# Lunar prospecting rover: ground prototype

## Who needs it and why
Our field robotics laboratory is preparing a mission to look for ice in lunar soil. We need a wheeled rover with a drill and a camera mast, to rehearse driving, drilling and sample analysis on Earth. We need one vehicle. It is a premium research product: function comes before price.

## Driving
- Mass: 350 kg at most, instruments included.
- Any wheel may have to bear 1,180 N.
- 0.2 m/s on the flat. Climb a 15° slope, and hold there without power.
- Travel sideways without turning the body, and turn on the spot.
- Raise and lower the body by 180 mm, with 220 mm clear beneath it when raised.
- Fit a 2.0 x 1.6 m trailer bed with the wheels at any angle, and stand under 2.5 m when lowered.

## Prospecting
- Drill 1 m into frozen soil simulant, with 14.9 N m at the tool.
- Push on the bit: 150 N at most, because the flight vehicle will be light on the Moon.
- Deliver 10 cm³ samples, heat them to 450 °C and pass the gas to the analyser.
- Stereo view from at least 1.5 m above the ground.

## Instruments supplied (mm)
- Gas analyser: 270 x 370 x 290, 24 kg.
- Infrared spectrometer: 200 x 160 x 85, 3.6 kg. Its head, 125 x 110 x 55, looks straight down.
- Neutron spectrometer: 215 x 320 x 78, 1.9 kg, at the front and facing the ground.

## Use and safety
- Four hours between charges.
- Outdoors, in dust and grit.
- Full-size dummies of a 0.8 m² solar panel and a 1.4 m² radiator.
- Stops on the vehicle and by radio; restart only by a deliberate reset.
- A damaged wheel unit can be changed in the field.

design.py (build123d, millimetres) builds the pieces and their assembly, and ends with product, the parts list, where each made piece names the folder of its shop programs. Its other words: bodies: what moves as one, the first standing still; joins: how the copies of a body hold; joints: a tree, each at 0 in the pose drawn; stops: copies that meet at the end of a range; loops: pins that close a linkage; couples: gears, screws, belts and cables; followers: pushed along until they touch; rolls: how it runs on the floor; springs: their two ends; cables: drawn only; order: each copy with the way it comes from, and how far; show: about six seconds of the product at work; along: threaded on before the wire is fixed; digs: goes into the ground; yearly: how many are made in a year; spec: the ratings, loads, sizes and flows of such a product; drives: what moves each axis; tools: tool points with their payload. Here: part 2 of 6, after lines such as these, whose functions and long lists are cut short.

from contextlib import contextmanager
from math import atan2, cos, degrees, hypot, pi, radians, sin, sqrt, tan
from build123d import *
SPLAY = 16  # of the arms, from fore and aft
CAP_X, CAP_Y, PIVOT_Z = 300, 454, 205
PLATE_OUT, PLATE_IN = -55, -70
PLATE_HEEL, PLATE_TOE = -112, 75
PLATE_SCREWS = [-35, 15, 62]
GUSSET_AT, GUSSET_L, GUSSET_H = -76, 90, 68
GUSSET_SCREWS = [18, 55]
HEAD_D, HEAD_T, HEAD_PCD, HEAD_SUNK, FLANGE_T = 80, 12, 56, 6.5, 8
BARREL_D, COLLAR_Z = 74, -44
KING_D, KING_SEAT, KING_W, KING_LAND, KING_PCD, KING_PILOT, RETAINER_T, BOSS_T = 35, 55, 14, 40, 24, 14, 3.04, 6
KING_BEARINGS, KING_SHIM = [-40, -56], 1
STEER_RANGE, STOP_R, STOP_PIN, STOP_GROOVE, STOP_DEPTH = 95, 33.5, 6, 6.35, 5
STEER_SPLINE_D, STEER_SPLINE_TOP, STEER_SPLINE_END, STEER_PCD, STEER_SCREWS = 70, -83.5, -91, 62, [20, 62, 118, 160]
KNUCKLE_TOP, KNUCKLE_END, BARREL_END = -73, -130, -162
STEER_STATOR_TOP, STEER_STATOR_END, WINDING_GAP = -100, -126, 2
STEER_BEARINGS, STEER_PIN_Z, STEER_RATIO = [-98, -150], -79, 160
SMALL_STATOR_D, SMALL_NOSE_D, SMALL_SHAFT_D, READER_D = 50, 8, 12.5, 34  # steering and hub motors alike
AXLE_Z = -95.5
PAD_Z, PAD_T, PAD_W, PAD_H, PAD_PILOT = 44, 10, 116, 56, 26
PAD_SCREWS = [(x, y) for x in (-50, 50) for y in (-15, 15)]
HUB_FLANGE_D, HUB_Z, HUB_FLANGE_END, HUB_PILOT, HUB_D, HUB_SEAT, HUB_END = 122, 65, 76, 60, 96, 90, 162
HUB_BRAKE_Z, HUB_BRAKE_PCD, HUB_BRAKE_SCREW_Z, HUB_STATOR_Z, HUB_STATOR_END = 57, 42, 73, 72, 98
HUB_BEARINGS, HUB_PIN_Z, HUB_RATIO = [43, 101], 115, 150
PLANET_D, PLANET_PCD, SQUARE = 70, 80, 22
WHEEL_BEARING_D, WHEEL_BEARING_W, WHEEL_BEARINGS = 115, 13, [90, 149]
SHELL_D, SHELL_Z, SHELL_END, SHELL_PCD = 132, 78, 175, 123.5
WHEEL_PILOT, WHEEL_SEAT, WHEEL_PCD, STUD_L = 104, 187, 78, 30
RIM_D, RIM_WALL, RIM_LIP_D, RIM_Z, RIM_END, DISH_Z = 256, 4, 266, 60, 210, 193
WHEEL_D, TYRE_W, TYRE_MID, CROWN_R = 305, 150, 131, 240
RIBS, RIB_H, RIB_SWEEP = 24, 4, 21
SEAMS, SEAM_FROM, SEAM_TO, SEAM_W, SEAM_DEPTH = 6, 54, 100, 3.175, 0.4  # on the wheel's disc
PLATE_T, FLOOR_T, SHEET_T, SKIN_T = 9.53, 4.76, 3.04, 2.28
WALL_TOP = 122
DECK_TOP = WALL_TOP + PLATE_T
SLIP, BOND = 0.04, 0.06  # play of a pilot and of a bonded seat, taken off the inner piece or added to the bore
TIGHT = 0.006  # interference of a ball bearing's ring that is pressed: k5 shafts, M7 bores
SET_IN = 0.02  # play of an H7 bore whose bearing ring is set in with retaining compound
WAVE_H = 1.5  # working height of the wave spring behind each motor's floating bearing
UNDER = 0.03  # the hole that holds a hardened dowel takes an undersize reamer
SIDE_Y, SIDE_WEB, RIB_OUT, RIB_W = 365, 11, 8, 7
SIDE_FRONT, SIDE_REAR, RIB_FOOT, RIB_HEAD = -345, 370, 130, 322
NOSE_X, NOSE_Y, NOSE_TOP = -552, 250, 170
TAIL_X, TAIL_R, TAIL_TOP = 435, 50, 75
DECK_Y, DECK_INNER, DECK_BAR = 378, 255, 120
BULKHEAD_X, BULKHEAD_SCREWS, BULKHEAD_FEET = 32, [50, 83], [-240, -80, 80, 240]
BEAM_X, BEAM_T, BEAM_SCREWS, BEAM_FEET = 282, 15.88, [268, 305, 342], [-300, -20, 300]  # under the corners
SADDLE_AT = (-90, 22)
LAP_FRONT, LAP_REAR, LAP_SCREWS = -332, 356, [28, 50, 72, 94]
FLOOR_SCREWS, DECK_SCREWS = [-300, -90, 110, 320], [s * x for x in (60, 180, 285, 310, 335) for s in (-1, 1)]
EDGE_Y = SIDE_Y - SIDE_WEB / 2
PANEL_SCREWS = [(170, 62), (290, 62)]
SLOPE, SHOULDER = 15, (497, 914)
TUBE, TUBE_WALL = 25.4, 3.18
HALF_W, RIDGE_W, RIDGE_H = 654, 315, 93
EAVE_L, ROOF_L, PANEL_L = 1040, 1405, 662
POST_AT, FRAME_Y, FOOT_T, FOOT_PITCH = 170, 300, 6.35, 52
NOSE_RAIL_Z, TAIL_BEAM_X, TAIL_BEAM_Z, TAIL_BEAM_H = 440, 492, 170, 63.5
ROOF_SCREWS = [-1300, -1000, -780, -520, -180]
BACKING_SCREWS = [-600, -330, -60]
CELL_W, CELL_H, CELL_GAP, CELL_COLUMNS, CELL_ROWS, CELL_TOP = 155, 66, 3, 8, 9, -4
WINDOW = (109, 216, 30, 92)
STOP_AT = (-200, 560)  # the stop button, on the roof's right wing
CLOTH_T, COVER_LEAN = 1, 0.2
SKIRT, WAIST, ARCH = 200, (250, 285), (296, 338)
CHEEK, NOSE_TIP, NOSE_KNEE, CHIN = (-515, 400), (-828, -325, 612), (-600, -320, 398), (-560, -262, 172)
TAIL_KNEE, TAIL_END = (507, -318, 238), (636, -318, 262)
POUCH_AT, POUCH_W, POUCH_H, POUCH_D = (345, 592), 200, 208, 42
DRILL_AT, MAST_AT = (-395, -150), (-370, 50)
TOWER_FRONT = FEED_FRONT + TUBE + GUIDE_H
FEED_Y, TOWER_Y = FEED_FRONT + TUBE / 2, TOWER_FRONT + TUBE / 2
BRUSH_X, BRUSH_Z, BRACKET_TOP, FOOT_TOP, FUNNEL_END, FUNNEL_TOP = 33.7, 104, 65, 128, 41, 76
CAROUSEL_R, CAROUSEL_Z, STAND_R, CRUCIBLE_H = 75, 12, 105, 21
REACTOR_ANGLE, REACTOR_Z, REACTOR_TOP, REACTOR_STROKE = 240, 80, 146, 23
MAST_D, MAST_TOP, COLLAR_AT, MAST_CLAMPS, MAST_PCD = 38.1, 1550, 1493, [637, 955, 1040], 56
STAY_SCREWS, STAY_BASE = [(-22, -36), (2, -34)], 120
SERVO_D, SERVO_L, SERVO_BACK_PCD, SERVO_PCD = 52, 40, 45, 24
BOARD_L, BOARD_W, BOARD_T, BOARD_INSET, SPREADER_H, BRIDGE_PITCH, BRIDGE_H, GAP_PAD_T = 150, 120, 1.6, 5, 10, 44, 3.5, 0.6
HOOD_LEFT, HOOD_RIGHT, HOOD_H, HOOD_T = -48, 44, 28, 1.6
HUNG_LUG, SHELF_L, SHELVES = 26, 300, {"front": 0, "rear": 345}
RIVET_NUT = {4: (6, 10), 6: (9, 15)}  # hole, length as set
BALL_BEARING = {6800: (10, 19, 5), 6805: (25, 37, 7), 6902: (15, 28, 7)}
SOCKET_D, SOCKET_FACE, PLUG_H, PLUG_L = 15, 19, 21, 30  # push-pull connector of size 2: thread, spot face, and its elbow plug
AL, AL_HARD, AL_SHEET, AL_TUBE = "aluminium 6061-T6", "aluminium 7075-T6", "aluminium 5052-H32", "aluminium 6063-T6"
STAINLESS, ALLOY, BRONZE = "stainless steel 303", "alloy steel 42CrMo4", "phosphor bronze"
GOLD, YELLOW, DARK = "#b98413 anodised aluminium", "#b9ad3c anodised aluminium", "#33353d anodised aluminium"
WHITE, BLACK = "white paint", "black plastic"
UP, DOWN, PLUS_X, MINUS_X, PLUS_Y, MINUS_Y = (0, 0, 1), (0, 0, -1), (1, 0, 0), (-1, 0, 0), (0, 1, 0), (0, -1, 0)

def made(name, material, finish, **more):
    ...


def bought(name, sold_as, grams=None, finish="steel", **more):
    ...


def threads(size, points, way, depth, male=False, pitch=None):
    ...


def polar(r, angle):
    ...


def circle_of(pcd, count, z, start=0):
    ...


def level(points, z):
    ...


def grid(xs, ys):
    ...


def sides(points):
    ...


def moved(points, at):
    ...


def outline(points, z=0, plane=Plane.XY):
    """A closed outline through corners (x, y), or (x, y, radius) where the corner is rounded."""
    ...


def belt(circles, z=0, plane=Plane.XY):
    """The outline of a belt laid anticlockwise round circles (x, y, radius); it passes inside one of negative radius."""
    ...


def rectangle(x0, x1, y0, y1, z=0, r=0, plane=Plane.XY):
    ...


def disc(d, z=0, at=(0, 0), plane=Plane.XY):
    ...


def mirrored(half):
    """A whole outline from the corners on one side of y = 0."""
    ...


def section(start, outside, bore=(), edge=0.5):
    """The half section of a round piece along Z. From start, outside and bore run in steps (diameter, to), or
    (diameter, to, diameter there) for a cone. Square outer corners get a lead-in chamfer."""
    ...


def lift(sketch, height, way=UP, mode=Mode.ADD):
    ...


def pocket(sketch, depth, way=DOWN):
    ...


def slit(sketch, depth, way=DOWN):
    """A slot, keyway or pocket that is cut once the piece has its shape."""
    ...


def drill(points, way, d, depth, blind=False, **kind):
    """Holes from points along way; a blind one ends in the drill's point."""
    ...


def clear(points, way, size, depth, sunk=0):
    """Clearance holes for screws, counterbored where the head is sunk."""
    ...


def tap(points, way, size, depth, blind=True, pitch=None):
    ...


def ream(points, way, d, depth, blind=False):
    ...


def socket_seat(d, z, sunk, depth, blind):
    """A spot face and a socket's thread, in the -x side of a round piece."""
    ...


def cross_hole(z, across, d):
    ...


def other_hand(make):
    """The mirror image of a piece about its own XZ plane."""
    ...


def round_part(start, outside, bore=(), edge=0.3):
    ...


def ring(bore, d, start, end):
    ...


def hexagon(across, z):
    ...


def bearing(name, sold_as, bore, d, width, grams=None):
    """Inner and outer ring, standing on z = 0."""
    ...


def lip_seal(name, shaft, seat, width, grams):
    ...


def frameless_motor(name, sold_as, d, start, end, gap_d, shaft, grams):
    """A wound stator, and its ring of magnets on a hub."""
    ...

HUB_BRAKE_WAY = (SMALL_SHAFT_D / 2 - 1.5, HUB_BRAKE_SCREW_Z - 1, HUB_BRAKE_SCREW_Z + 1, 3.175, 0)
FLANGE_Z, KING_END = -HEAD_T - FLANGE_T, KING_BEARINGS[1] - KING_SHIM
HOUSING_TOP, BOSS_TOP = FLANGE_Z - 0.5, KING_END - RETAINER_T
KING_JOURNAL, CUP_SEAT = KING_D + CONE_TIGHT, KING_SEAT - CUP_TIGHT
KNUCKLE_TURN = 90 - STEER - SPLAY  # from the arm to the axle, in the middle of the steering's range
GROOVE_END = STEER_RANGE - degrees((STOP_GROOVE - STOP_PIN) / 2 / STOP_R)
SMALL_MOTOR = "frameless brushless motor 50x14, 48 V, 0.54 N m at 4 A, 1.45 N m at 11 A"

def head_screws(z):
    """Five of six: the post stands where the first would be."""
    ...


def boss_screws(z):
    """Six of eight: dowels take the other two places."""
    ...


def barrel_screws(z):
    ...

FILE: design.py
@made("Kingpin", ALLOY, "#b98413 paint")
def make_kingpin():
    with BuildPart() as p:
        revolve(section(BOSS_TOP - BOSS_T + 1, [(KING_PILOT - SLIP, KING_END), (KING_JOURNAL, KING_BEARINGS[0] + KING_W), (KING_LAND - SLIP, FLANGE_Z), (HEAD_D, -HEAD_T)], edge=0.3), Axis.Z)
        tap(head_screws(-HEAD_T), DOWN, 6, FLANGE_T, blind=False)
        ream(circle_of(HEAD_PCD, 2, -HEAD_T, 90), DOWN, 5, FLANGE_T)
        ream(sides([(*polar(STOP_R, KNUCKLE_TURN), -HEAD_T)]), DOWN, STOP_PIN - UNDER, FLANGE_T)  # for the stop pin of either hand
        tap(boss_screws(KING_END), UP, 5, 13)
        ream(circle_of(KING_PCD, 2, KING_END), UP, 5 - UNDER, 9, blind=True)
    return p.part


@bought("King shim", "laminated steel shim 35.1x41x1, peels in layers of 0.025", 3)
def make_king_shim():
    """The pressed bearings leave 0.5 to 1 mm of the kingpin's journal free. The shim is peeled to 0.05 over what is measured there, so that the retainer seats on the kingpin with the bearings preloaded."""
    return round_part(KING_END, [(KING_LAND + 1, KING_BEARINGS[1])], [(KING_D + 0.1, KING_BEARINGS[1])], 0)


@made("King retainer", ALLOY, "blackened steel")
def make_king_retainer():
    with BuildPart() as p:
        lift(disc(KING_LAND + 1, BOSS_TOP) - disc(KING_PILOT + 0.5, BOSS_TOP), RETAINER_T)
        clear(circle_of(KING_PCD, 8, KING_END), DOWN, 5, RETAINER_T)
    return p.part


def stop_groove():
    with BuildSketch(Plane.XY.offset(HOUSING_TOP)) as groove:
        SlotArc(Edge.make_circle(STOP_R, start_angle=-GROOVE_END, end_angle=GROOVE_END), STOP_GROOVE)
    return groove.sketch


@made("Steering housing", AL, GOLD)
def make_steering_housing():
    """Two dowels centre it on the gear. The groove's ends meet the stop pin; at each start the steering finds its zero against one."""
    groove = stop_groove()
    with BuildPart() as p:
        revolve(section(STEER_SPLINE_TOP, [(STEER_SPLINE_D - 0.2, KNUCKLE_TOP + 0.3), (BARREL_D, COLLAR_Z), (HEAD_D, HOUSING_TOP)],
                        [(CUP_SEAT, KING_BEARINGS[1] + KING_W), (KING_SEAT - 5, KING_BEARINGS[0]), (CUP_SEAT, HOUSING_TOP)]), Axis.Z)
        slit(groove, STOP_DEPTH)
        tap(barrel_screws(STEER_SPLINE_TOP), UP, 4, 11)
        ream(circle_of(STEER_PCD, 2, STEER_SPLINE_TOP, 90), UP, 4 - UNDER, 6, blind=True)
    return p.part


STEER_GEAR = "strain wave gear set CSG-20-160, drilled to order, 64 N m average, 120 N m repeated, 191 N m momentary"


@bought("Steering flexspline", STEER_GEAR, 65)
def make_steering_flexspline():
    with BuildPart() as p:
        revolve(section(STEER_SPLINE_END + 0.5, [(51.5, BOSS_TOP - 2), (34, BOSS_TOP)], [(50.5, BOSS_TOP - 3), (KING_PILOT, BOSS_TOP)], 0), Axis.Z)
        revolve(section(BOSS_TOP - BOSS_T, [(34, BOSS_TOP - 3)], [(KING_PILOT, BOSS_TOP - 3)], 0), Axis.Z)
        clear(boss_screws(BOSS_TOP), DOWN, 5, BOSS_T)
        ream(circle_of(KING_PCD, 2, BOSS_TOP), DOWN, 5, BOSS_T)
    return p.part


@bought("Steering circular spline", STEER_GEAR, 110)
def make_steering_circular_spline():
    with BuildPart() as p:
        revolve(section(STEER_SPLINE_END, [(STEER_SPLINE_D - SLIP, STEER_SPLINE_TOP)], [(51.7, STEER_SPLINE_TOP)], 0.3), Axis.Z)
        clear(barrel_screws(STEER_SPLINE_END), UP, 4, STEER_SPLINE_TOP - STEER_SPLINE_END)
        ream(circle_of(STEER_PCD, 2, STEER_SPLINE_END, 90), UP, 4, STEER_SPLINE_TOP - STEER_SPLINE_END)
    return p.part


@bought("Steering wave generator", STEER_GEAR, 85)
def make_steering_wave_generator():
    with BuildPart() as p:
        revolve(section(STEER_SPLINE_END + 1, [(50.3, STEER_PIN_Z - 4), (16, STEER_PIN_Z + 4)], [(SMALL_NOSE_D, STEER_PIN_Z + 4)], 0.3), Axis.Z)
        cross_hole(STEER_PIN_Z, 16, 3)
    return p.part


@made("Knuckle", AL_HARD, GOLD)
def make_knuckle():
    """The steering motor's housing, with the pad for the hub drive toward +x. Its eight screws keep the gear's faces shut to 450 N m."""
    _, seat, wide = BALL_BEARING[6800]
    back, r = PAD_Z - PAD_T, BARREL_D / 2
    with BuildPart() as p:
        lift(disc(BARREL_D, KNUCKLE_END), KNUCKLE_TOP - KNUCKLE_END)
        lift(outline(mirrored([(0, -r), (back, -r, 8.5), (back, -PAD_W / 2, 2), (PAD_Z, -PAD_W / 2, 2)]), KNUCKLE_END), KNUCKLE_TOP - KNUCKLE_END)
        lift(rectangle(r + 1, PAD_Z, -PAD_W / 2, PAD_W / 2, KNUCKLE_TOP, 2), AXLE_Z + PAD_H / 2 - KNUCKLE_TOP)
        revolve(section(KNUCKLE_END, [(SMALL_STATOR_D, STEER_STATOR_TOP), (SMALL_STATOR_D - 4, STEER_BEARINGS[0]), (seat + SET_IN, STEER_BEARINGS[0] + wide),
                (seat - 3, STEER_SPLINE_END), (STEER_SPLINE_D, KNUCKLE_TOP)], edge=0), Axis.Z, mode=Mode.SUBTRACT)
        pocket(disc(PAD_PILOT, PAD_Z, (0, AXLE_Z), Plane.YZ), 5.5, MINUS_X)
        clear(barrel_screws(STEER_SPLINE_END), DOWN, 4, STEER_SPLINE_END - KNUCKLE_END)
        ream(circle_of(STEER_PCD, 2, STEER_SPLINE_END, 90), DOWN, 4, 6, blind=True)
        clear([(PAD_Z, y, AXLE_Z + z) for y, z in PAD_SCREWS], MINUS_X, 6, PAD_T)
        drill([(-r, 0, STEER_PIN_Z)], PLUS_X, 4, r - STEER_SPLINE_D / 2 + 0.1)  # for the wave generator's pin; the housing closes it
    return p.part


def small_rotor_shaft(sense, rear, front, rotor, pin, brake_way=None):
    """From the rear bearing, past encoder and rotor, through the front bearing to the nose that drives the gear."""
    journal, _, wide = BALL_BEARING[6800]
    with BuildPart() as p:
        revolve(section(rear, [(journal + TIGHT, rear + wide), (SMALL_SHAFT_D, rotor), (16, rotor + 2), (SMALL_SHAFT_D, front), (journal + TIGHT, sense), (SMALL_NOSE_D - 0.02, pin + 4)], edge=0.3), Axis.Z)
        cross_hole(pin, SMALL_NOSE_D, 3)
        if brake_way:
            keyway(*brake_way)
    return p.part


@made("Steering rotor shaft", STAINLESS, "stainless steel")
def make_steering_rotor_shaft():
    return small_rotor_shaft(STEER_SPLINE_END + 1, STEER_BEARINGS[1], STEER_BEARINGS[0], STEER_STATOR_TOP - 2.5, STEER_PIN_Z)


STEER_SOCKET_Z, STEER_SOCKET_R, CAP_SEAT = KNUCKLE_END - 11, BARREL_D / 2 - 1.5, KNUCKLE_END - 4


@made("Steering cap", AL, GOLD)
def make_steering_cap():
    """Drawn with its socket toward -x; it is fitted a quarter turn to either side. The chamber under the windings leads the phases down to the socket."""
    _, seat, wide = BALL_BEARING[6800]
    floor, band, spigot = STEER_BEARINGS[1] - WAVE_H, BARREL_D + 4, STEER_STATOR_END - WINDING_GAP
    with BuildPart() as p:
        revolve(section(BARREL_END, [(BARREL_D - 18, BARREL_END + 10, band), (band, KNUCKLE_END - 12), (BARREL_D, KNUCKLE_END), (SMALL_STATOR_D - SLIP, spigot)],
                        [(0, floor - 1.5), (seat - 3, floor), (seat, STEER_BEARINGS[1] + wide), (READER_D, STEER_SOCKET_Z + 3), (SMALL_STATOR_D - 4, spigot)]), Axis.Z)
        clear([(y, x, z) for x, y, z in barrel_screws(BARREL_END)], UP, 4, KNUCKLE_END - BARREL_END, sunk=CAP_SEAT - BARREL_END)
        socket_seat(band, STEER_SOCKET_Z, band / 2 - STEER_SOCKET_R, (band - READER_D) / 2 + 2, False)
    return p.part


# ---------------------------------------------------------------- hub drive and wheel
# z runs outward along the axle.

bearing("Wheel bearing", "ball bearing 61818, 90x115x13", HUB_SEAT, WHEEL_BEARING_D, WHEEL_BEARING_W, 280)
lip_seal("Hub seal", HUB_D, WHEEL_BEARING_D, 8, 30)
frameless_motor("Hub", SMALL_MOTOR, SMALL_STATOR_D, HUB_STATOR_END, HUB_STATOR_Z, 30, SMALL_SHAFT_D, 135)
GEAR_FLOOR = HUB_BEARINGS[1] + 8
HUB_SOCKET_Z, HUB_SOCKET_R = (PAD_Z + HUB_Z) / 2, HUB_FLANGE_D / 2 - 1
HUB_BRAKE = "spring-applied brake 48 mm, released by 24 V 7 W, 0.6 N m"


@bought("Hub brake magnet", HUB_BRAKE, 95, "blackened steel", threads=threads(3, circle_of(HUB_BRAKE_PCD, 3, HUB_BRAKE_Z), UP, 8))
def make_hub_brake_magnet():
    with BuildPart() as p:
        revolve(section(HUB_BRAKE_Z, [(48, HUB_BRAKE_Z + 8)], [(17, HUB_BRAKE_Z + 8)], 0.3), Axis.Z)
        drill(circle_of(HUB_BRAKE_PCD, 3, HUB_BRAKE_Z), UP, 3, 8)
    return p.part


@bought("Hub brake disc", HUB_BRAKE, 45, threads=threads(3, [(11, 0, HUB_BRAKE_SCREW_Z)], MINUS_X, 4.7))
def make_hub_brake_disc():
    end = HUB_BRAKE_SCREW_Z + 3
    with BuildPart() as p:
        revolve(section(HUB_BRAKE_Z + 8.2, [(38, HUB_STATOR_Z - 2), (22, end)], [(SMALL_SHAFT_D + SLIP, end)], 0.3), Axis.Z)
        drill([(11, 0, HUB_BRAKE_SCREW_Z)], MINUS_X, 3, 6)
    return p.part


@made("Hub cap", AL, GOLD)
def make_hub_cap():
    _, seat, wide = BALL_BEARING[6800]
    floor = HUB_BEARINGS[0]
    with BuildPart() as p:
        revolve(section(PAD_Z - 5, [(PAD_PILOT - SLIP, PAD_Z), (HUB_FLANGE_D, HUB_Z), (HUB_PILOT - SLIP, HUB_Z + 3)],
                        [(0, floor - 1.5), (seat - 3, floor), (seat + SET_IN, floor + wide), (READER_D, HUB_BRAKE_Z), (HUB_PILOT - 6, HUB_Z + 3)]), Axis.Z)
        clear(level(PAD_SCREWS, PAD_Z), UP, 6, HUB_Z - PAD_Z)
        clear(circle_of(HUB_BRAKE_PCD, 3, PAD_Z), UP, 3, HUB_BRAKE_Z - PAD_Z, sunk=5)
        socket_seat(HUB_FLANGE_D, HUB_SOCKET_Z, HUB_FLANGE_D / 2 - HUB_SOCKET_R, 10, True)
        drill([(-HUB_FLANGE_D / 2, 0, HUB_SOCKET_Z)], PLUS_X, 9, (HUB_FLANGE_D - READER_D) / 2 + 1)  # leads of motor, brake and encoder
    return p.part


@made("Hub housing", AL, GOLD)
def make_hub_housing():
    _, seat, wide = BALL_BEARING[6800]
    with BuildPart() as p:
        revolve(section(HUB_Z, [(HUB_FLANGE_D, HUB_FLANGE_END), (HUB_D, WHEEL_BEARINGS[0]), (HUB_SEAT + 2 * TIGHT, HUB_END)],
                        [(HUB_PILOT, HUB_Z + 4), (SMALL_STATOR_D, HUB_STATOR_END), (SMALL_STATOR_D - 4, HUB_BEARINGS[1]), (seat, HUB_BEARINGS[1] + wide + WAVE_H), (seat - 3, GEAR_FLOOR), (PLANET_D, HUB_END)]), Axis.Z)
        tap(level(PAD_SCREWS, HUB_Z), UP, 6, HUB_FLANGE_END - HUB_Z, blind=False)
        tap(circle_of(PLANET_PCD, 6, HUB_END), DOWN, 5, 12)
    return p.part


@made("Hub rotor shaft", STAINLESS, "stainless steel")
def make_hub_rotor_shaft():
    return small_rotor_shaft(GEAR_FLOOR + 2, HUB_BEARINGS[0], HUB_BEARINGS[1], HUB_STATOR_END - 2.5, HUB_PIN_Z, HUB_BRAKE_WAY)


PLANETARY = "planetary gear set, three stages, 150:1, 70 mm, 90 N m, 200 N m peak"


@bought("Planetary ring", PLANETARY, 620)
def make_planetary_ring():
    with BuildPart() as p:
        revolve(section(HUB_PIN_Z + 4, [(PLANET_D - SLIP, HUB_END), (HUB_D, HUB_END + 6)], [(58, HUB_END), (36, HUB_END + 6)]), Axis.Z)
        clear(circle_of(PLANET_PCD, 6, HUB_END), UP, 5, 6)
    return p.part


@bought("Planetary sun", PLANETARY, 20)
def make_planetary_sun():
    with BuildPart() as p:
        revolve(section(GEAR_FLOOR + 2, [(14, HUB_PIN_Z + 5), (11, HUB_PIN_Z + 18)], [(SMALL_NOSE_D, HUB_PIN_Z + 4.5), (0, HUB_PIN_Z + 18)], 0.3), Axis.Z)
        cross_hole(HUB_PIN_Z, 14, 3)
    return p.part


@bought("Planetary carrier", PLANETARY, 760)
def make_planetary_carrier():
    with BuildPart() as p:
        revolve(section(HUB_PIN_Z + 6, [(57, HUB_END - 1), (35.8, SHELL_END - 1)], [(11.4, HUB_PIN_Z + 19), (0, SHELL_END - 1)]), Axis.Z)
        half = SQUARE / 2 + 0.01
        lift(rectangle(-half, half, -half, half, SHELL_END - 1, 2), WHEEL_SEAT - SHELL_END)
    return p.part


@made("Hub shell", AL, GOLD)
def make_hub_shell():
    with BuildPart() as p:
        revolve(section(SHELL_Z, [(SHELL_D, SHELL_END)], [(WHEEL_BEARING_D - 2 * TIGHT, WHEEL_BEARINGS[0] + WHEEL_BEARING_W), (WHEEL_BEARING_D - 7, WHEEL_BEARINGS[1]), (WHEEL_BEARING_D - 2 * TIGHT, SHELL_END)]), Axis.Z)
        tap(circle_of(SHELL_PCD, 6, SHELL_END), DOWN, 4, 13)
    return p.part


@made("Drive flange", AL_HARD, GOLD)
def make_drive_flange():
    with BuildPart() as p:
        revolve(section(HUB_END, [(WHEEL_BEARING_D - 0.2, SHELL_END), (SHELL_D, SHELL_END + 5), (WHEEL_PILOT - 0.1, WHEEL_SEAT)], [(WHEEL_BEARING_D - 10, SHELL_END - 1), (SQUARE - 0.5, WHEEL_SEAT)]), Axis.Z)
        slit(rectangle(-SQUARE / 2, SQUARE / 2, -SQUARE / 2, SQUARE / 2, WHEEL_SEAT), WHEEL_SEAT - SHELL_END + 1)
        clear(circle_of(SHELL_PCD, 6, SHELL_END + 5), DOWN, 4, 5)
        tap(circle_of(WHEEL_PCD, 3, WHEEL_SEAT), DOWN, 10, WHEEL_SEAT - SHELL_END + 1, blind=False)
    return p.part


@made("Wheel rim", AL, "#e6ebf2 paint")
def make_wheel_rim():
    inside, lip = RIM_D - 2 * RIM_WALL, TYRE_MID + TYRE_W / 2
    with BuildPart() as p:
        revolve(section(RIM_Z, [(RIM_D - 0.2, lip), (RIM_LIP_D, RIM_END)],
                        [(inside, WHEEL_SEAT - 2), (WHEEL_PILOT, WHEEL_SEAT), (0, DISH_Z), (inside - 20, DISH_Z + 5, inside - 4), (inside - 4, RIM_END, inside + 4)], 1), Axis.Z)
        clear(circle_of(WHEEL_PCD, 3, DISH_Z), DOWN, 10, DISH_Z - WHEEL_SEAT)
        for k in range(SEAMS):
            slit(Rot(0, 0, 360 * k / SEAMS) * belt([(SEAM_FROM, 0, SEAM_W / 2), (SEAM_TO, 0, SEAM_W / 2)], DISH_Z), SEAM_DEPTH)
    return p.part


def crown(z):
    """The radius of the ribs' tips at z from the tread's middle."""
    return WHEEL_D / 2 - CROWN_R + sqrt(CROWN_R**2 - z**2)


@made("Tyre", "rubber NR", "#94703c rubber")
def make_tyre():
    half, edge = TYRE_W / 2, crown(TYRE_W / 2) - RIB_H
    with BuildPart() as rib:
        for side in (1, -1):
            sections = []
            for f in (0, 0.33, 0.66, 1):
                z = side * f * (half - 3)
                r = crown(z)
                sections.append(Rot(0, 0, -f * RIB_SWEEP) * outline([(r - RIB_H - 3, -8), (r - 0.02, -2), (r - 0.02, 2), (r - RIB_H - 3, 8)], z))
            loft(sections)
    with BuildPart() as p:
        with BuildSketch(Plane.XZ):
            with BuildLine():
                Polyline((edge, -half), (RIM_D / 2, -half), (RIM_D / 2, half), (edge, half))
                ThreePointArc((edge, half), (crown(0) - RIB_H, 0), (edge, -half))
            make_face()
        revolve(axis=Axis.Z)
        with PolarLocations(0, RIBS):
            add(rib.part)
    return p.part


@bought("Wheel stud", f"ROD M10x{STUD_L}")
def make_wheel_stud():
    """The wheel hangs on its studs while the nuts are started."""
    return round_part(-STUD_L, [(10, 0)], edge=0.6)


@bought("Wheel nut", "ISO4032 M10")
def make_wheel_nut():
    with BuildPart() as p:
        lift(hexagon(16, 0), 8.4)
        pocket(disc(10), 8.4, UP)
    return p.part


@bought("Wheel washer", "ISO7089 M10")
def make_wheel_washer():
    return ring(10.5, 20, 0, 2)


# ---------------------------------------------------------------- sheet metal and cloth


def folded(facets, thick, radius, inset=0):
    """A sheet folded to flat facets, whose corners run anticlockwise seen from the side that takes the thickness.
    Each facet hangs on an earlier one by a bend, which stops inset short of the edge's ends."""
    facets = [[Vector(p) for p in facet] for facet in facets]
    normals = [sum((a.cross(b) for a, b in zip(f, f[1:] + f[:1])), Vector()).normalized() for f in facets]
    rims, bends = [[[p] for p in f] for f in facets], []
    for child in range(1, len(facets)):
        parent, i, j = next((k, i, j) for k in range(child) for i in range(len(facets[k])) for j in range(len(facets[child]))
                            if facets[k][i - 1] == facets[child][j] and facets[k][i] == facets[child][j - 1])
        a, b, n, m = facets[parent][i - 1], facets[parent][i], normals[parent], normals[child]
        along = (b - a).normalized()
        angle = degrees(atan2(n.cross(m).dot(along), n.dot(m)))
        reach = radius + thick * (angle < 0)
        back = reach * tan(radians(abs(angle)) / 2)
        a, b = a + along * inset, b - along * inset
        ends = [p + n.cross(along) * back for p in (a, b)]
        if inset:
            rims[parent][i - 1] += ends
        else:
            rims[parent][i - 1][0], rims[parent][i][0] = ends
        rims[child][j][0], rims[child][j - 1][0] = (p - m.cross(along) * back for p in (a, b))
        edge = Face(Wire.make_polygon([ends[0], ends[1], ends[1] + n * thick, ends[0] + n * thick]))
        bends.append(Solid.revolve(edge, abs(angle), Axis(ends[0] + n * (reach if angle < 0 else -reach), along if angle > 0 else -along)))
    plates = [Solid.extrude(Face(Wire.make_polygon(sum(rim, []))), n * thick) for rim, n in zip(rims, normals)]
    return plates[0].fuse(*plates[1:], *bends, tol=1e-5)


def across(facet):
    """The same facet on the other side."""
    return [(x, -y, z) for x, y, z in reversed(facet)]


def wall(a, b, low, high):
    return [(*a, low), (*b, low), (*b, high), (*a, high)]


# ---------------------------------------------------------------- chassis


def on_plate(u, n):
    """The place in plan of a point of the rear right corner plate."""
    return tuple(Vector(CAP_X, CAP_Y) + polar(u, SPLAY) + polar(n, SPLAY + 90))[:2]


CORNER_SCREWS = [(x, (PLATE_OUT + PLATE_IN) / 2) for x in PLATE_SCREWS] + [(GUSSET_AT, PLATE_IN - 15 - x) for x in GUSSET_SCREWS]
BOARD_HOLES = grid((BOARD_INSET - BOARD_W / 2, BOARD_W / 2 - BOARD_INSET), (BOARD_INSET - BOARD_L / 2, BOARD_L / 2 - BOARD_INSET))
CORNER_BOARDS = grid((-188, 188), (-165, 165))
POST_FEET = [(x, y + d) for x, y in grid((-POST_AT, POST_AT), (-FRAME_Y, FRAME_Y)) for d in (-FOOT_PITCH / 2, FOOT_PITCH / 2)]
TOWER_FOOT = [(x, TOWER_Y) for x in (-9, 9)]
CAROUSEL_AT = (DRILL_AT[0] + BRUSH_X + CAROUSEL_R, DRILL_AT[1])
STAND_POSTS = [polar(STAND_R, a) for a in (-50, 50)]
REACTOR_AT = moved([polar(CAROUSEL_R, REACTOR_ANGLE)], CAROUSEL_AT)[0]
REACTOR_SCREWS = [(REACTOR_AT[1] + s * 12, REACTOR_Z + 25) for s in (-1, 1)]
BEAM_HOLES = [(s * BEAM_X, y) for s in (-1, 1) for y in BEAM_FEET]

# Bought equipment: what it is, grams, finish, size, what it stands on, where, and its screws
EQUIPMENT = {
    "Battery bank": ("lithium-ion battery bank, 12 cells in series, 44 V 2.75 kWh in a metal case, with 40 A fuse, protection and thermistors", 21000, "#2c3a55 plastic", (195, 560, 112), "floor", [(-74, 0), (138, 0)], 6),
    "Converter": ("DC-DC converter 44 V to 24 V 20 A and 12 V 10 A", 5600, "#1b1c24 paint", (100, 270, 160), "floor", [(375, 5)], 6),
    "Charge fuse block": ("covered fuse block with return bar, four blade fuses of 15 A 58 V", 180, BLACK, (60, 100, 36), "floor", [(350, 200)], 4),
    "Infrared head": ("lamp, camera and fibre head of the near-infrared spectrometer, 24 V 25 W", 1100, "#14141c paint", (125, 110, 55), "belly", [(-262, 40)], 4),
    "Belly camera": ("fisheye camera with light bar, 12 V 10 W", 700, "#14141c paint", (200, 70, 34), "belly", [(-50, 0)], 4),
    "Gas analyser": ("gas chromatograph and mass spectrometer, 24 V 150 W", 24000, "aluminium", (270, 370, 290), "front", [(0, -90)], 6),
    "Infrared spectrometer": ("near-infrared spectrometer, 24 V 20 W", 3600, "aluminium", (200, 160, 85), "front", [(-35, 195)], 4),
    "Inertial unit": ("inertial measurement unit, 12 V 6 W", 750, "#a33a22 paint", (60, 90, 75), "front", [(108, 195)], 4),
    "Computer": ("rugged flight computer with CAN, Ethernet switch and fused outlets, 24 V 60 W", 8500, "#30333a paint", (240, 230, 170), "rear", [(0, -160)], 6),
    "Contactor": ("main contactor 48 V 100 A with 60 A fuse, coil 48 V", 650, BLACK, (90, 130, 70), "rear", [(70, 205)], 4),
}
SHELF_BOARDS = [(-70, 45), (70, 45), (-70, 205)]
GROMMETS = [(-262, 115), (-186, 0)]


def feet(size):
    return grid((12 - size[0] / 2, size[0] / 2 - 12), (12 - size[1] / 2, size[1] / 2 - 12))


def equipment_holes(*seats, z, depth):
    for *_, size, seat, places, thread in EQUIPMENT.values():
        points = [p for at in places for p in level(moved(feet(size), at), z)]
        if seat in seats and seat == "belly":
            tap(points, DOWN, thread, depth, blind=False)
        elif seat in seats:
            clear(points, DOWN, thread, depth)


def housing(size, thread, hung=False):
    with BuildPart() as p:
        lift(rectangle(-size[0] / 2, size[0] / 2, -size[1] / 2, size[1] / 2, 0, 6), size[2])
        chamfer(p.edges().group_by(Axis.Z)[-1], 3)
        if hung:
            clear(level(feet(size), size[2]), DOWN, thread, size[2], sunk=size[2] - HUNG_LUG)
        else:
            drill(level(feet(size), 0), UP, thread, 12)
    return p.part


for _name, (_sold_as, _grams, _finish, _size, _seat, _, _thread) in EQUIPMENT.items():
    _tapped = {} if _seat == "belly" else {"threads": threads(_thread, level(feet(_size), 0), UP, 12)}
    bought(_name, _sold_as, _grams, _finish, **_tapped)(lambda sizes=(_size, _thread, not _tapped): housing(*sizes))


@made("Floor", AL, GOLD)
def make_floor():
    """The batteries are charged where they stand. The floor comes off only in the shop: rover on trestles, main switch off, leads unplugged."""
    edge, nose = SIDE_Y + SHEET_T, SIDE_Y - SIDE_WEB
    with BuildPart() as p:
        lift(outline(mirrored([(NOSE_X, -NOSE_Y, 8), (SIDE_FRONT, -nose), (SIDE_FRONT, -edge), (TAIL_X, -edge, TAIL_R + SHEET_T)])), FLOOR_T)
        pocket(outline(moved([(-112, -80, 25), (20, -80, 20), (84, -22, 20), (84, 116, 15), (-70, 116, 15), (-112, 40, 25)], DRILL_AT)), FLOOR_T, UP)  # the drill's well
        clear(sides([(x, EDGE_Y, 0) for x in FLOOR_SCREWS]) + [(BULKHEAD_X, y, 0) for y in BULKHEAD_FEET] + level(BEAM_HOLES, 0), UP, 5, FLOOR_T)
        tap([(*REACTOR_AT, FLOOR_T)], DOWN, 4, FLOOR_T, blind=False)
        clear(level(moved(STAND_POSTS, CAROUSEL_AT), 0), UP, 5, FLOOR_T)
        gussets = [on_plate(*q) for q in CORNER_SCREWS[len(PLATE_SCREWS):]]
        drill(sides([(s * x, y, 0) for x, y in gussets for s in (-1, 1)]), UP, 14, FLOOR_T)  # for the driver, to change a corner
        equipment_holes("floor", "belly", z=FLOOR_T, depth=FLOOR_T)
        drill(level(GROMMETS, 0), UP, 14, FLOOR_T)  # leads of the heads underneath
    return p.part


@bought("Grommet", "rubber grommet for a 14 mm hole in 5 mm plate", 2, "black rubber", material="rubber EPDM")
def make_grommet():
    return round_part(-1.5, [(16, 0), (14, FLOOR_T), (19, FLOOR_T + 2)], [(9, FLOOR_T + 2)])


def chassis_side():
    """Drawn flat: x along the rover, y up, z outward from the web's face."""
    lean = RIB_W / 2 * hypot(RIB_HEAD - RIB_FOOT, WALL_TOP - FLOOR_T) / (WALL_TOP - FLOOR_T)
    with BuildPart() as p:
        lift(rectangle(SIDE_FRONT, SIDE_REAR, FLOOR_T, WALL_TOP), SIDE_WEB, DOWN)
        for s in (-1, 1):
            lift(outline([(s * RIB_FOOT - lean, FLOOR_T), (s * RIB_FOOT + lean, FLOOR_T), (s * RIB_HEAD + lean, WALL_TOP), (s * RIB_HEAD - lean, WALL_TOP)]), RIB_OUT)
        tap([(x, y, 0) for x, y in grid((LAP_REAR,), LAP_SCREWS) + grid((LAP_FRONT,), LAP_SCREWS[::3])], DOWN, 4, SIDE_WEB, blind=False)
        clear([(BULKHEAD_X, y, 0) for y in BULKHEAD_SCREWS] + [(*SADDLE_AT, 0)], DOWN, 5, SIDE_WEB)
        tap([(x, FLOOR_T, -SIDE_WEB / 2) for x in FLOOR_SCREWS], (0, 1, 0), 5, 13)
        tap([(x, WALL_TOP, -SIDE_WEB / 2) for x in DECK_SCREWS], (0, -1, 0), 5, 12)
    return p.part


@made("Left side", AL, GOLD)
def make_left_side():
    return chassis_side()


@made("Right side", AL, GOLD)
def make_right_side():
    return other_hand(chassis_side)


@made("Bulkhead", AL, GOLD)
def make_bulkhead():
    half = SIDE_Y - SIDE_WEB
    with BuildPart() as p:
        lift(rectangle(-half, half, FLOOR_T, WALL_TOP), PLATE_T)
        for x in (-320, -160, 10, 170):
            pocket(rectangle(x, x + 150, 32, WALL_TOP - 20, 0, 20), PLATE_T, UP)
        for s in (-1, 1):
            tap([(s * half, y, PLATE_T / 2) for y in BULKHEAD_SCREWS], (-s, 0, 0), 5, 11)
        tap([(x, FLOOR_T, PLATE_T / 2) for x in BULKHEAD_FEET], (0, 1, 0), 5, 13)
    return p.part


@bought("Cable saddle", "cable saddle with M5 insert", 6, BLACK, threads=threads(5, [(0, 0, 0)], UP, 8))
def make_cable_saddle():
    with BuildPart() as p:
        lift(rectangle(-8, 8, -10, 10, 0, 2), 14)
        pocket(disc(10.2, -8, (0, 15), Plane.YZ), 16, PLUS_X)
        drill([(0, 0, 0)], UP, 5, 8)
    return p.part


def cross_beam(windows):
    """Drawn flat: x across the rover, y up. It takes the tilting moment of two corners from the deck's ears, and sets one against the other."""
    half = SIDE_Y - SIDE_WEB - 0.2
    lift(rectangle(-half, half, FLOOR_T, WALL_TOP), BEAM_T)
    for start, end in windows:
        pocket(rectangle(start, end, 32, WALL_TOP - 32, 0, 20), BEAM_T, UP)
    tap([(s * x, WALL_TOP, BEAM_T / 2) for s in (-1, 1) for x in BEAM_SCREWS], MINUS_Y, 6, 18)
    tap([(x, FLOOR_T, BEAM_T / 2) for x in BEAM_FEET], PLUS_Y, 5, 13)


@made("Front beam", AL, GOLD)
def make_front_beam():
    x, low, high = CAROUSEL_AT[1], CAROUSEL_R + 20, SERVO_D
    with BuildPart() as p:
        cross_beam([(10, 150), (180, 320)])
        arch = [(-low, 0), (-low, 41, 4), (-high, 41, 12), (-high, 90, 15), (high, 90, 15), (high, 41, 12), (low, 41, 4), (low, 0)]
        pocket(outline(moved(arch, (x, 0))), BEAM_T, UP)  # over the oven
        clear(level(REACTOR_SCREWS, 0), UP, 5, BEAM_T)
    return p.part


@made("Rear beam", AL, GOLD)
def make_rear_beam():
    with BuildPart() as p:
        cross_beam([(-320, -170), (-150, -10), (10, 150), (170, 320)])
    return p.part


@made("Nose wall", AL_SHEET, GOLD)
def make_nose_wall():
    y, nose = SIDE_Y - SIDE_WEB, (NOSE_X, -NOSE_Y)
    on_taper = lambda f, z: (SIDE_FRONT - 8 + f * (NOSE_X - SIDE_FRONT + 8), f * (y - NOSE_Y) - y, z)
    taper = [on_taper(0, FLOOR_T), on_taper(1, FLOOR_T), on_taper(1, NOSE_TOP), on_taper(0.55, NOSE_TOP), on_taper(0.4, WALL_TOP), on_taper(0, WALL_TOP)]
    leg = wall((LAP_FRONT + 14, -y), (SIDE_FRONT - 8, -y), FLOOR_T, WALL_TOP)
    with BuildPart() as p:
        add(folded([wall(nose, (NOSE_X, NOSE_Y), FLOOR_T, NOSE_TOP), taper, across(taper), leg, across(leg)], SHEET_T, 4))
        for s in (-1, 1):
            clear([(LAP_FRONT, s * y, z) for z in LAP_SCREWS[::3]], (0, -s, 0), 4, SHEET_T)
    return p.part


@made("Tail wall", AL_SHEET, GOLD)
def make_tail_wall():
    x = TAIL_X - SHEET_T
    leg = [(LAP_REAR - 16, -SIDE_Y, FLOOR_T), (x, -SIDE_Y, FLOOR_T), (x, -SIDE_Y, WALL_TOP), (LAP_REAR - 16, -SIDE_Y, WALL_TOP)]
    with BuildPart() as p:
        add(folded([wall((x, -SIDE_Y), (x, SIDE_Y), FLOOR_T, WALL_TOP), leg, across(leg)], SHEET_T, TAIL_R))
        pocket(rectangle(-300, 300, TAIL_TOP, WALL_TOP + 20, TAIL_X, 8, Plane.YZ), SHEET_T, (-1, 0, 0))
        for s in (-1, 1):
            clear([(LAP_REAR, s * SIDE_Y, z) for z in LAP_SCREWS], (0, s, 0), 4, SHEET_T)
        clear([(x, y, z) for y, z in PANEL_SCREWS], (1, 0, 0), 4, SHEET_T)
    return p.part


SWITCH_AT, RESET_AT, CHARGE_SOCKETS = (268, 140), (222, 145), [(185, 105), (185, 140), (220, 105), (255, 98)]


@made("Connector panel", AL, "#aeb6b8 anodised aluminium")
def make_connector_panel():
    with BuildPart() as p:
        lift(rectangle(155, 305, 50, 168, 0, 4), FLOOR_T)
        tap(level(PANEL_SCREWS, 0), UP, 4, FLOOR_T, blind=False)
        drill(level([SWITCH_AT, RESET_AT], 0), UP, 22.3, FLOOR_T)
        tap(level(CHARGE_SOCKETS, 0), UP, SOCKET_D, FLOOR_T, blind=False, pitch=1)
    return p.part


@bought("Stop button", "emergency stop mushroom button 22 mm, 2 NC, 60 V 6 A", 70, "#7a1712 plastic", threads=threads(22, [(0, 0, 0)], DOWN, 16, True, 1))
def make_stop_button():
    return round_part(-FLOOR_T - 34, [(20, -16), (22, 0), (29, 8), (18, 14), (38, 22), (38, 27, 26)])

@bought("Reset button", "push button 22 mm, 1 NO, 60 V 6 A", 40, BLACK, threads=threads(22, [(0, 0, 0)], DOWN, 16, True, 1))
def make_reset_button():
    return round_part(-32, [(20, -16), (22, 0), (29, 8), (20, 11)])


@bought("Main switch", "battery isolator 22 mm with removable key, 60 V 100 A", 140, "#7a1712 plastic", threads=threads(22, [(0, 0, 0)], UP, 14, True, 1))
def make_main_switch():
    with BuildPart() as p:
        revolve(section(-30, [(40, 0), (22, 14), (12, 18)]), Axis.Z)
        lift(rectangle(-10, 10, -2.5, 2.5, 18, 2), 14)
    return p.part


@bought("Button nut", "panel nut M22x1", 3, BLACK, threads=threads(22, [(0, 0, 0)], DOWN, 6, pitch=1))
def make_button_nut():
    with BuildPart() as p:
        lift(hexagon(28, 0), 6, DOWN)
        pocket(disc(22), 6)
    return p.part


@made("Deck", AL, GOLD)
def make_deck():
    toe, heel = on_plate(PLATE_TOE + 3, PLATE_OUT), on_plate(-84, PLATE_OUT)[0]
    ear = [(DECK_INNER, DECK_INNER, 20), (395, DECK_INNER, 20), (*on_plate(PLATE_TOE + 3, -130), 20), (*toe, 3), (heel, DECK_Y, 30)]
    half = ear + [(-x, y, r) for x, y, r in reversed(ear)]
    near, far = DRILL_AT[1] + TOWER_FRONT - 1, MAST_AT[1] + 42
    tongue = [(-DECK_INNER, far, 20), (-420, far, 10), (-420, near, 3), (-DECK_INNER, near, 20)]
    with BuildPart() as p:
        lift(outline(half + tongue + [(x, -y, r) for x, y, r in reversed(half)], WALL_TOP), PLATE_T)
        pocket(rectangle(-DECK_BAR, DECK_BAR, -DECK_INNER - 40, DECK_INNER + 40, DECK_TOP, 30), PLATE_T)
        clear(sides([(x, EDGE_Y, DECK_TOP) for x in DECK_SCREWS]), DOWN, 5, PLATE_T)
        clear(sides([(s * x, y, DECK_TOP) for x, y in (on_plate(*q) for q in CORNER_SCREWS) for s in (-1, 1)]), DOWN, 6, PLATE_T)
        clear(level(sides(grid((-BEAM_X, BEAM_X), BEAM_SCREWS)) + moved(TOWER_FOOT, DRILL_AT), DECK_TOP), DOWN, 6, PLATE_T)
        tap(level(POST_FEET, DECK_TOP), DOWN, 6, PLATE_T, blind=False)
        tap(moved(circle_of(MAST_PCD, 4, DECK_TOP, 45), MAST_AT), DOWN, 5, PLATE_T, blind=False)
        tap([q for at in CORNER_BOARDS for q in level(moved(BOARD_HOLES, at), DECK_TOP)], DOWN, 3, PLATE_T, blind=False)
    return p.part


RIB_TOP = SPREADER_H - BRIDGE_H - GAP_PAD_T


def under_bridges(z):
    return rectangle(-6, 6, -BRIDGE_PITCH - 9, BRIDGE_PITCH + 9, z, 4)


@made("Heat spreader", AL, "aluminium")
def make_heat_spreader():
    with BuildPart() as p:
        lift(rectangle(-BOARD_W / 2, BOARD_W / 2, -BOARD_L / 2, BOARD_L / 2, 0, 5), SPREADER_H / 2)
        for at in BOARD_HOLES:
            lift(disc(7, 0, at), SPREADER_H)
        lift(under_bridges(0), RIB_TOP)
        clear(level(BOARD_HOLES, SPREADER_H), DOWN, 3, SPREADER_H)
    return p.part


@bought("Gap pad", "self-adhesive thermal gap pad 12x106x1, soft silicone, 6 W/mK", 4, "grey rubber", material="silicone")
def make_gap_pad():
    """Drawn as the slugs of the three power stages squeeze it: 1.3 K/W under each, 11 K at 7 A."""
    with BuildPart() as p:
        lift(under_bridges(RIB_TOP), GAP_PAD_T)
    return p.part


@made("Board hood", "PETG", "clear")
def make_board_hood():
    """Keeps grit, bristles and rain off a board, whose heat leaves by the spreader and whose lamps shine through."""
    x, y = BOARD_W / 2, BOARD_L / 2
    with BuildPart() as p:
        lift(rectangle(HOOD_LEFT, HOOD_RIGHT, -y, y), HOOD_H)
        for s in (-1, 1):
            lift(rectangle(-x, x, s * (y - 4.5) - 4.5, s * (y - 4.5) + 4.5, 0, 2), HOOD_H)
        pocket(rectangle(HOOD_LEFT + HOOD_T, HOOD_RIGHT - HOOD_T, HOOD_T - y, y - HOOD_T, 0, 1), HOOD_H - HOOD_T, UP)
        drill(level(BOARD_HOLES, 0), UP, 3.6, HOOD_H)
    return p.part


def bare_board():
    with BuildPart() as p:
        lift(rectangle(-BOARD_W / 2, BOARD_W / 2, -BOARD_L / 2, BOARD_L / 2), BOARD_T)
        drill(level(BOARD_HOLES, 0), UP, 3.2, BOARD_T)
    return p.part


@made("Driver board", "FR4", "green plastic")
def make_driver_board():
    return bare_board()


@made("Power board", "FR4", "green plastic")
def make_power_board():
    return bare_board()


# ---------------------------------------------------------------- upper frame


def on_roof(x, z):
    """(x, z) of the body for a point of the roof's frame."""
    return tuple(Vector(SHOULDER) + polar(x, SLOPE) + polar(z, SLOPE + 90))[:2]


def under_roof(x):
    """How far along the roof the underside of a cross tube lies over x."""
    return (x - SHOULDER[0] - TUBE * sin(radians(SLOPE))) / cos(radians(SLOPE))


H = TUBE / 2
RAIL_Y, BEHIND = HALF_W - H, -SKIN_T - H
CROSS_AT = [under_roof(-POST_AT), under_roof(POST_AT), BEHIND]
SHELF_Z = on_roof(BEHIND - H, H - PANEL_L)[1]
NOSE_WAY = Vector(NOSE_TIP[0] - NOSE_KNEE[0], NOSE_TIP[2] - NOSE_KNEE[2]).normalized()
NOSE_ANGLE = degrees(atan2(NOSE_WAY.Y, NOSE_WAY.X))
_strut = Vector(NOSE_KNEE[::2]) + polar(H, NOSE_ANGLE - 90) + NOSE_WAY * 6
_up = Vector(polar(1, SLOPE + 90))
STRUT_L = (Vector(on_roof(0, RIDGE_H - TUBE)) - _strut).dot(_up) / NOSE_WAY.dot(_up)
_back = _strut + polar(H, NOSE_ANGLE - 90)
NOSE_SCREWS = [60, 220]  # along the nose struts
# Members in planes along the rover: their two ends (x, z), the slope of the face that each end meets, and their y
MEMBERS = {
    "Roof rail": (on_roof(-EAVE_L, -H), on_roof(-SKIN_T, -H), None, None, RAIL_Y),
    "Panel rail": (on_roof(BEHIND, -PANEL_L), on_roof(BEHIND, -TUBE), None, None, RAIL_Y),
    "Corner brace": (on_roof(-105, -TUBE), on_roof(BEHIND - H, -85), SLOPE, SLOPE + 90, RAIL_Y),
    "Longeron": (on_roof(20 - ROOF_L, RIDGE_H - H), on_roof(-SKIN_T, RIDGE_H - H), None, None, FRAME_Y),
    "Front post": ((-POST_AT, DECK_TOP + FOOT_T), on_roof(CROSS_AT[0], -TUBE), None, SLOPE, FRAME_Y),
    "Rear post": ((POST_AT, DECK_TOP + FOOT_T), on_roof(CROSS_AT[1], -TUBE), None, SLOPE, FRAME_Y),
    "Shelf rail": ((H - POST_AT, SHELF_Z), (POST_AT - H, SHELF_Z), None, None, FRAME_Y),
    "Panel strut": ((POST_AT + H, SHELF_Z), on_roof(BEHIND - H, H - PANEL_L), None, SLOPE + 90, FRAME_Y),
    "Hanger": ((TAIL_BEAM_X, TAIL_BEAM_Z + TAIL_BEAM_H), (TAIL_BEAM_X, SHELF_Z - H), None, None, FRAME_Y),
    "Nose strut": (tuple(_strut)[:2], tuple(_strut + NOSE_WAY * STRUT_L)[:2], None, SLOPE, FRAME_Y),
    "Nose rail": ((_back.X + (NOSE_RAIL_Z - _back.Y) * NOSE_WAY.X / NOSE_WAY.Y, NOSE_RAIL_Z), (-POST_AT - H, NOSE_RAIL_Z), NOSE_ANGLE, None, FRAME_Y),
}


def cut_list(name):
    """A member's length, and the mitres at its start and its end."""
    (x0, z0), (x1, z1), *faces, _ = MEMBERS[name]
    slope = degrees(atan2(z1 - z0, x1 - x0))
    return hypot(x1 - x0, z1 - z0), *(0 if face is None else (slope - face) % 180 - 90 for face in faces)


def box_tube(length, start=0, end=0, wide=TUBE, high=TUBE):
    """Along x from 0; wide along y, in which the mitres lean."""
    lift(rectangle(-wide / 2, wide / 2, -high / 2, high / 2, -wide, 0, Plane.YZ), length + 2 * wide, (1, 0, 0))
    pocket(rectangle(TUBE_WALL - wide / 2, wide / 2 - TUBE_WALL, TUBE_WALL - high / 2, high / 2 - TUBE_WALL, -wide, 0, Plane.YZ), length + 2 * wide, (1, 0, 0))
    a, b = (wide * tan(radians(mitre)) for mitre in (start, end))
    lift(outline([(-a, -wide), (length - b, -wide), (length + b, wide), (a, wide)], -high), 2 * high, mode=Mode.INTERSECT)


def member(name, upper=(), lower=()):
    """A frame tube, drilled for rivet nuts at these lengths in its upper and lower wall."""
    with BuildPart() as p:
        box_tube(*cut_list(name))
        for side, lengths in ((1, upper), (-1, lower)):
            if lengths:
                drill([(x, side * H, 0) for x in lengths], (0, -side, 0), RIVET_NUT[4][0], TUBE_WALL)
    return p.part


def plain_tube(length, high=TUBE):
    with BuildPart() as p:
        box_tube(length, high=high)
    return p.part


@made("Roof rail", AL_TUBE, "#cfa33a paint")
def make_roof_rail():
    return member("Roof rail")


@made("Panel rail", AL_TUBE, "#cfa33a paint")
def make_panel_rail():
    return member("Panel rail", lower=[PANEL_L + z for z in BACKING_SCREWS])


@made("Corner brace", AL_TUBE, "#cfa33a paint")
def make_corner_brace():
    return member("Corner brace")


@made("Longeron", AL_TUBE, "#cfa33a paint")
def make_longeron():
    return member("Longeron", upper=[ROOF_L - 20 + x for x in ROOF_SCREWS])


@made("Front post", AL_TUBE, "#cfa33a paint")
def make_front_post():
    return member("Front post")


@made("Rear post", AL_TUBE, "#cfa33a paint")
def make_rear_post():
    return member("Rear post")


@made("Shelf rail", AL_TUBE, "#cfa33a paint")
def make_shelf_rail():
    return member("Shelf rail", upper=[POST_AT - H + x for x in (-100, 100)])


@made("Panel strut", AL_TUBE, "#cfa33a paint")
def make_panel_strut():
    return member("Panel strut", upper=[SHELVES["rear"] - POST_AT - H + x for x in (-100, 100)])


@made("Hanger", AL_TUBE, "#cfa33a paint")
def make_hanger():
    return member("Hanger")


@made("Nose strut", AL_TUBE, "#cfa33a paint")
def make_nose_strut():
    return member("Nose strut", upper=NOSE_SCREWS)


@made("Nose rail", AL_TUBE, "#cfa33a paint")
def make_nose_rail():
    return member("Nose rail")


@made("Cross tube", AL_TUBE, "#cfa33a paint")
def make_cross_tube():
    return plain_tube(2 * (RAIL_Y - H))


@made("Riser", AL_TUBE, "#cfa33a paint")
def make_riser():
    return plain_tube(RIDGE_H - TUBE)


@made("Nose tube", AL_TUBE, "#cfa33a paint")
def make_nose_tube():
    return plain_tube(2 * (FRAME_Y - H))


@made("Stay tube", AL_TUBE, "#cfa33a paint")
def make_stay_tube():
    with BuildPart() as p:
        box_tube(2 * (FRAME_Y - H))
        drill([(FRAME_Y - H + s * STAY_BASE / 2, 0, H) for s in (-1, 1)], DOWN, RIVET_NUT[6][0], TUBE_WALL)
    return p.part


@made("Tail beam", AL_TUBE, "#cfa33a paint")
def make_tail_beam():
    return plain_tube(2 * (FRAME_Y + H), TAIL_BEAM_H)


@made("Post foot", AL, "#cfa33a paint")
def make_post_foot():
    with BuildPart() as p:
        lift(rectangle(-22, 22, -FOOT_PITCH / 2 - 11, FOOT_PITCH / 2 + 11, 0, 5), FOOT_T)
        clear([(0, s * FOOT_PITCH / 2, 0) for s in (-1, 1)], UP, 6, FOOT_T)
    return p.part


def shelf(which):
    with BuildPart() as p:
        lift(rectangle(-SHELF_L / 2, SHELF_L / 2, -FRAME_Y - H, FRAME_Y + H, 0, 6), FLOOR_T)
        clear(level(grid((-100, 100), (-FRAME_Y, FRAME_Y)), 0), UP, 4, FLOOR_T)
        equipment_holes(which, z=FLOOR_T, depth=FLOOR_T)
        if which == "rear":
            tap([q for at in SHELF_BOARDS for q in level(moved(BOARD_HOLES, at), 0)], UP, 3, FLOOR_T, blind=False)
    return p.part


@made("Payload shelf", AL, "aluminium")
def make_payload_shelf():
    return shelf("front")


@made("Avionics shelf", AL, "aluminium")
def make_avionics_shelf():
    return shelf("rear")


# ---------------------------------------------------------------- roof, panel and cover


WING_OUT = Vector(0, RIDGE_H, HALF_W - RIDGE_W).normalized()
STOP_SEAT = Vector(*STOP_AT, RIDGE_H * (HALF_W - STOP_AT[1]) / (HALF_W - RIDGE_W))


@made("Radiator roof", AL_SHEET, "#e4e2df paint")
def make_radiator_roof():
    end = -SKIN_T
    wing = [(-ROOF_L, -RIDGE_W, RIDGE_H), (-EAVE_L, -HALF_W, 0), (end, -HALF_W, 0), (end, -RIDGE_W, RIDGE_H)]
    with BuildPart() as p:
        add(folded([[wing[0], wing[3], (end, RIDGE_W, RIDGE_H), (-ROOF_L, RIDGE_W, RIDGE_H)], wing, across(wing)], SKIN_T, 3))
        pocket(rectangle(-1125, -805, -245, 100, RIDGE_H, 25), SKIN_T, UP)  # for drill and mast
        clear(sides([(x, FRAME_Y, RIDGE_H) for x in ROOF_SCREWS]), UP, 4, SKIN_T)
        drill([STOP_SEAT], WING_OUT, 22.3, SKIN_T)
    return p.part


@made("Panel backing", AL_SHEET, "#8794a8 paint")
def make_panel_backing():
    """Drawn flat: x across the rover, y up the panel."""
    top = RIDGE_H + 5
    with BuildPart() as p:
        lift(outline([(-HALF_W, TUBE - PANEL_L), (HALF_W, TUBE - PANEL_L), (HALF_W, 4), (RIDGE_W, top), (-RIDGE_W, top), (-HALF_W, 4)]), SKIN_T, DOWN)
        pocket(rectangle(*WINDOW, 0, 2), SKIN_T)
        clear(level(grid((-RAIL_Y, RAIL_Y), BACKING_SCREWS), 0), DOWN, 4, SKIN_T)
    return p.part


@made("Window plate", AL_SHEET, "#a07a3c anodised aluminium")
def make_window_plate():
    with BuildPart() as p:
        lift(rectangle(WINDOW[0] - 14, WINDOW[1] + 14, WINDOW[2] - 14, WINDOW[3] + 0.5, -SKIN_T, 2), SKIN_T, DOWN)
    return p.part


@made("Dummy cell", "acrylic", "#27364f plastic")
def make_dummy_cell():
    x, y, clip = (CELL_W - CELL_GAP) / 2, (CELL_H - CELL_GAP) / 2, 8
    with BuildPart() as p:
        lift(outline(mirrored([(-x, clip - y), (1.5 * clip - x, -y), (x - 1.5 * clip, -y), (x, clip - y)])), 1)
    return p.part


def on_cover(x, z):
    return x, -(DECK_Y + COVER_LEAN * (z - DECK_TOP)), z


def side_cover():
    hem, top, eave = DECK_TOP + CLOTH_T, -TUBE, TUBE + 1 - HALF_W
    skirt = [on_cover(s * SKIRT, hem) for s in (-1, 1)]
    arch = [on_cover(s * ARCH[0], ARCH[1]) for s in (-1, 1)]
    haunch, ridge, brow, cheek = on_cover(*on_roof(-32, -462)), on_cover(*on_roof(-32, top)), on_cover(*on_roof(-EAVE_L, top)), on_cover(*CHEEK)
    jowl = tuple(Vector(NOSE_KNEE) + (4, -2, -5))
    inward = lambda q, by: (q[0], q[1] + by, q[2])
    side = [*skirt, on_cover(*WAIST), arch[1], haunch, ridge, brow, cheek, arch[0], on_cover(-WAIST[0], WAIST[1])]
    with BuildPart() as p:
        add(folded([side, [cheek, brow, NOSE_TIP], [arch[0], cheek, CHIN], [CHIN, cheek, jowl], [haunch, arch[1], TAIL_KNEE], [haunch, TAIL_KNEE, TAIL_END],
                    [brow, ridge, (ridge[0], eave, ridge[2]), (brow[0], eave, brow[2])], [skirt[1], skirt[0], inward(skirt[0], 12), inward(skirt[1], 12)]], CLOTH_T, 2, 10))
    return p.part


@made("Left cover", "fabric", "#d6d5d2 fabric")
def make_left_cover():
    return side_cover()


@made("Right cover", "fabric", "#d6d5d2 fabric")
def make_right_cover():
    return other_hand(side_cover)


def on_nose(length, y, out=0):
    """A point on the nose struts' lower faces."""
    q = Vector(NOSE_KNEE[::2]) + NOSE_WAY * (6 + length) + polar(out, NOSE_ANGLE + 90)
    return q.X, y, q.Y


NOSE_OUT, NOSE_LEAD = (-NOSE_WAY.Y, 0, NOSE_WAY.X), (140, -205)


@made("Nose cover", "fabric", "#d6d5d2 fabric")
def make_nose_cover():
    other = lambda q: (q[0], -q[1], q[2])
    cheek = tuple(Vector(on_cover(*CHEEK)) + (-4, 3, -1))
    tip, chin = on_nose(300, NOSE_TIP[1]), tuple(Vector(CHIN) + (-3, 2, 0))
    wing = [tip, NOSE_KNEE, cheek]
    with BuildPart() as p:
        add(folded([[tip, other(tip), other(NOSE_KNEE), NOSE_KNEE], [NOSE_KNEE, other(NOSE_KNEE), other(chin), chin], wing, across(wing)], CLOTH_T, 2, 4))
        drill([on_nose(x, y) for x, y in grid(NOSE_SCREWS, (-FRAME_Y, FRAME_Y))], NOSE_OUT, 5, CLOTH_T)
        drill([on_nose(*NOSE_LEAD)], NOSE_OUT, 12, CLOTH_T)
    return p.part


def pouch_form(shrink=0):
    """The pouch's outside; less its cloth, the pad that it is stretched over."""
    x, y = POUCH_W / 2 - shrink, POUCH_H / 2 - shrink
    with BuildPart() as p:
        lift(rectangle(-x, x, -y, y, 0, 14 - shrink), POUCH_D - shrink)
        fillet(p.edges().group_by(Axis.Z)[-1], 9 - shrink)
    return p.part


@made("Pouch", "fabric", "#d6d5d2 fabric")
def make_pouch():
    x, y = POUCH_W / 2 + 10, POUCH_H / 2 + 10
    with BuildPart() as p:
        lift(rectangle(-x, x, -y, y), CLOTH_T)  # seam allowance
        add(pouch_form())
        add(pouch_form(CLOTH_T), mode=Mode.SUBTRACT)
    return p.part


NEUTRON_SIZE = (215, 320, 78)
NEUTRON_FEET = grid((-NEUTRON_SIZE[0] / 2 + 12, NEUTRON_SIZE[0] / 2 - 12), (-NEUTRON_SIZE[1] / 2 + 12, NEUTRON_SIZE[1] / 2 - 12))
bought("Neutron spectrometer", "neutron spectrometer with two helium-3 tubes, in foil, 24 V 2 W", 1900, "#8f8a1e paint",
       threads=threads(4, level(NEUTRON_FEET, 0), UP, 12))(lambda: housing(NEUTRON_SIZE, 4))


# The spectrometer's seat, ahead of the middle of its tray and below it
NEUTRON_AHEAD, NEUTRON_DROP, NEUTRON_LUG, NOSE_LEAN = 15, 120, 9, 180 - NOSE_ANGLE
NEUTRON_SEAT = Vector(on_nose(sum(NOSE_SCREWS) / 2, 0, CLOTH_T + PLATE_T)) + (-NEUTRON_AHEAD, 0, -NEUTRON_DROP)


def under_tray(ahead, below):
    """A point of the neutron bracket, level ahead of the tray's middle and straight below it."""
    return tuple(Vector(polar(ahead, NOSE_LEAN)) + polar(below, NOSE_LEAN + 90))[:2]
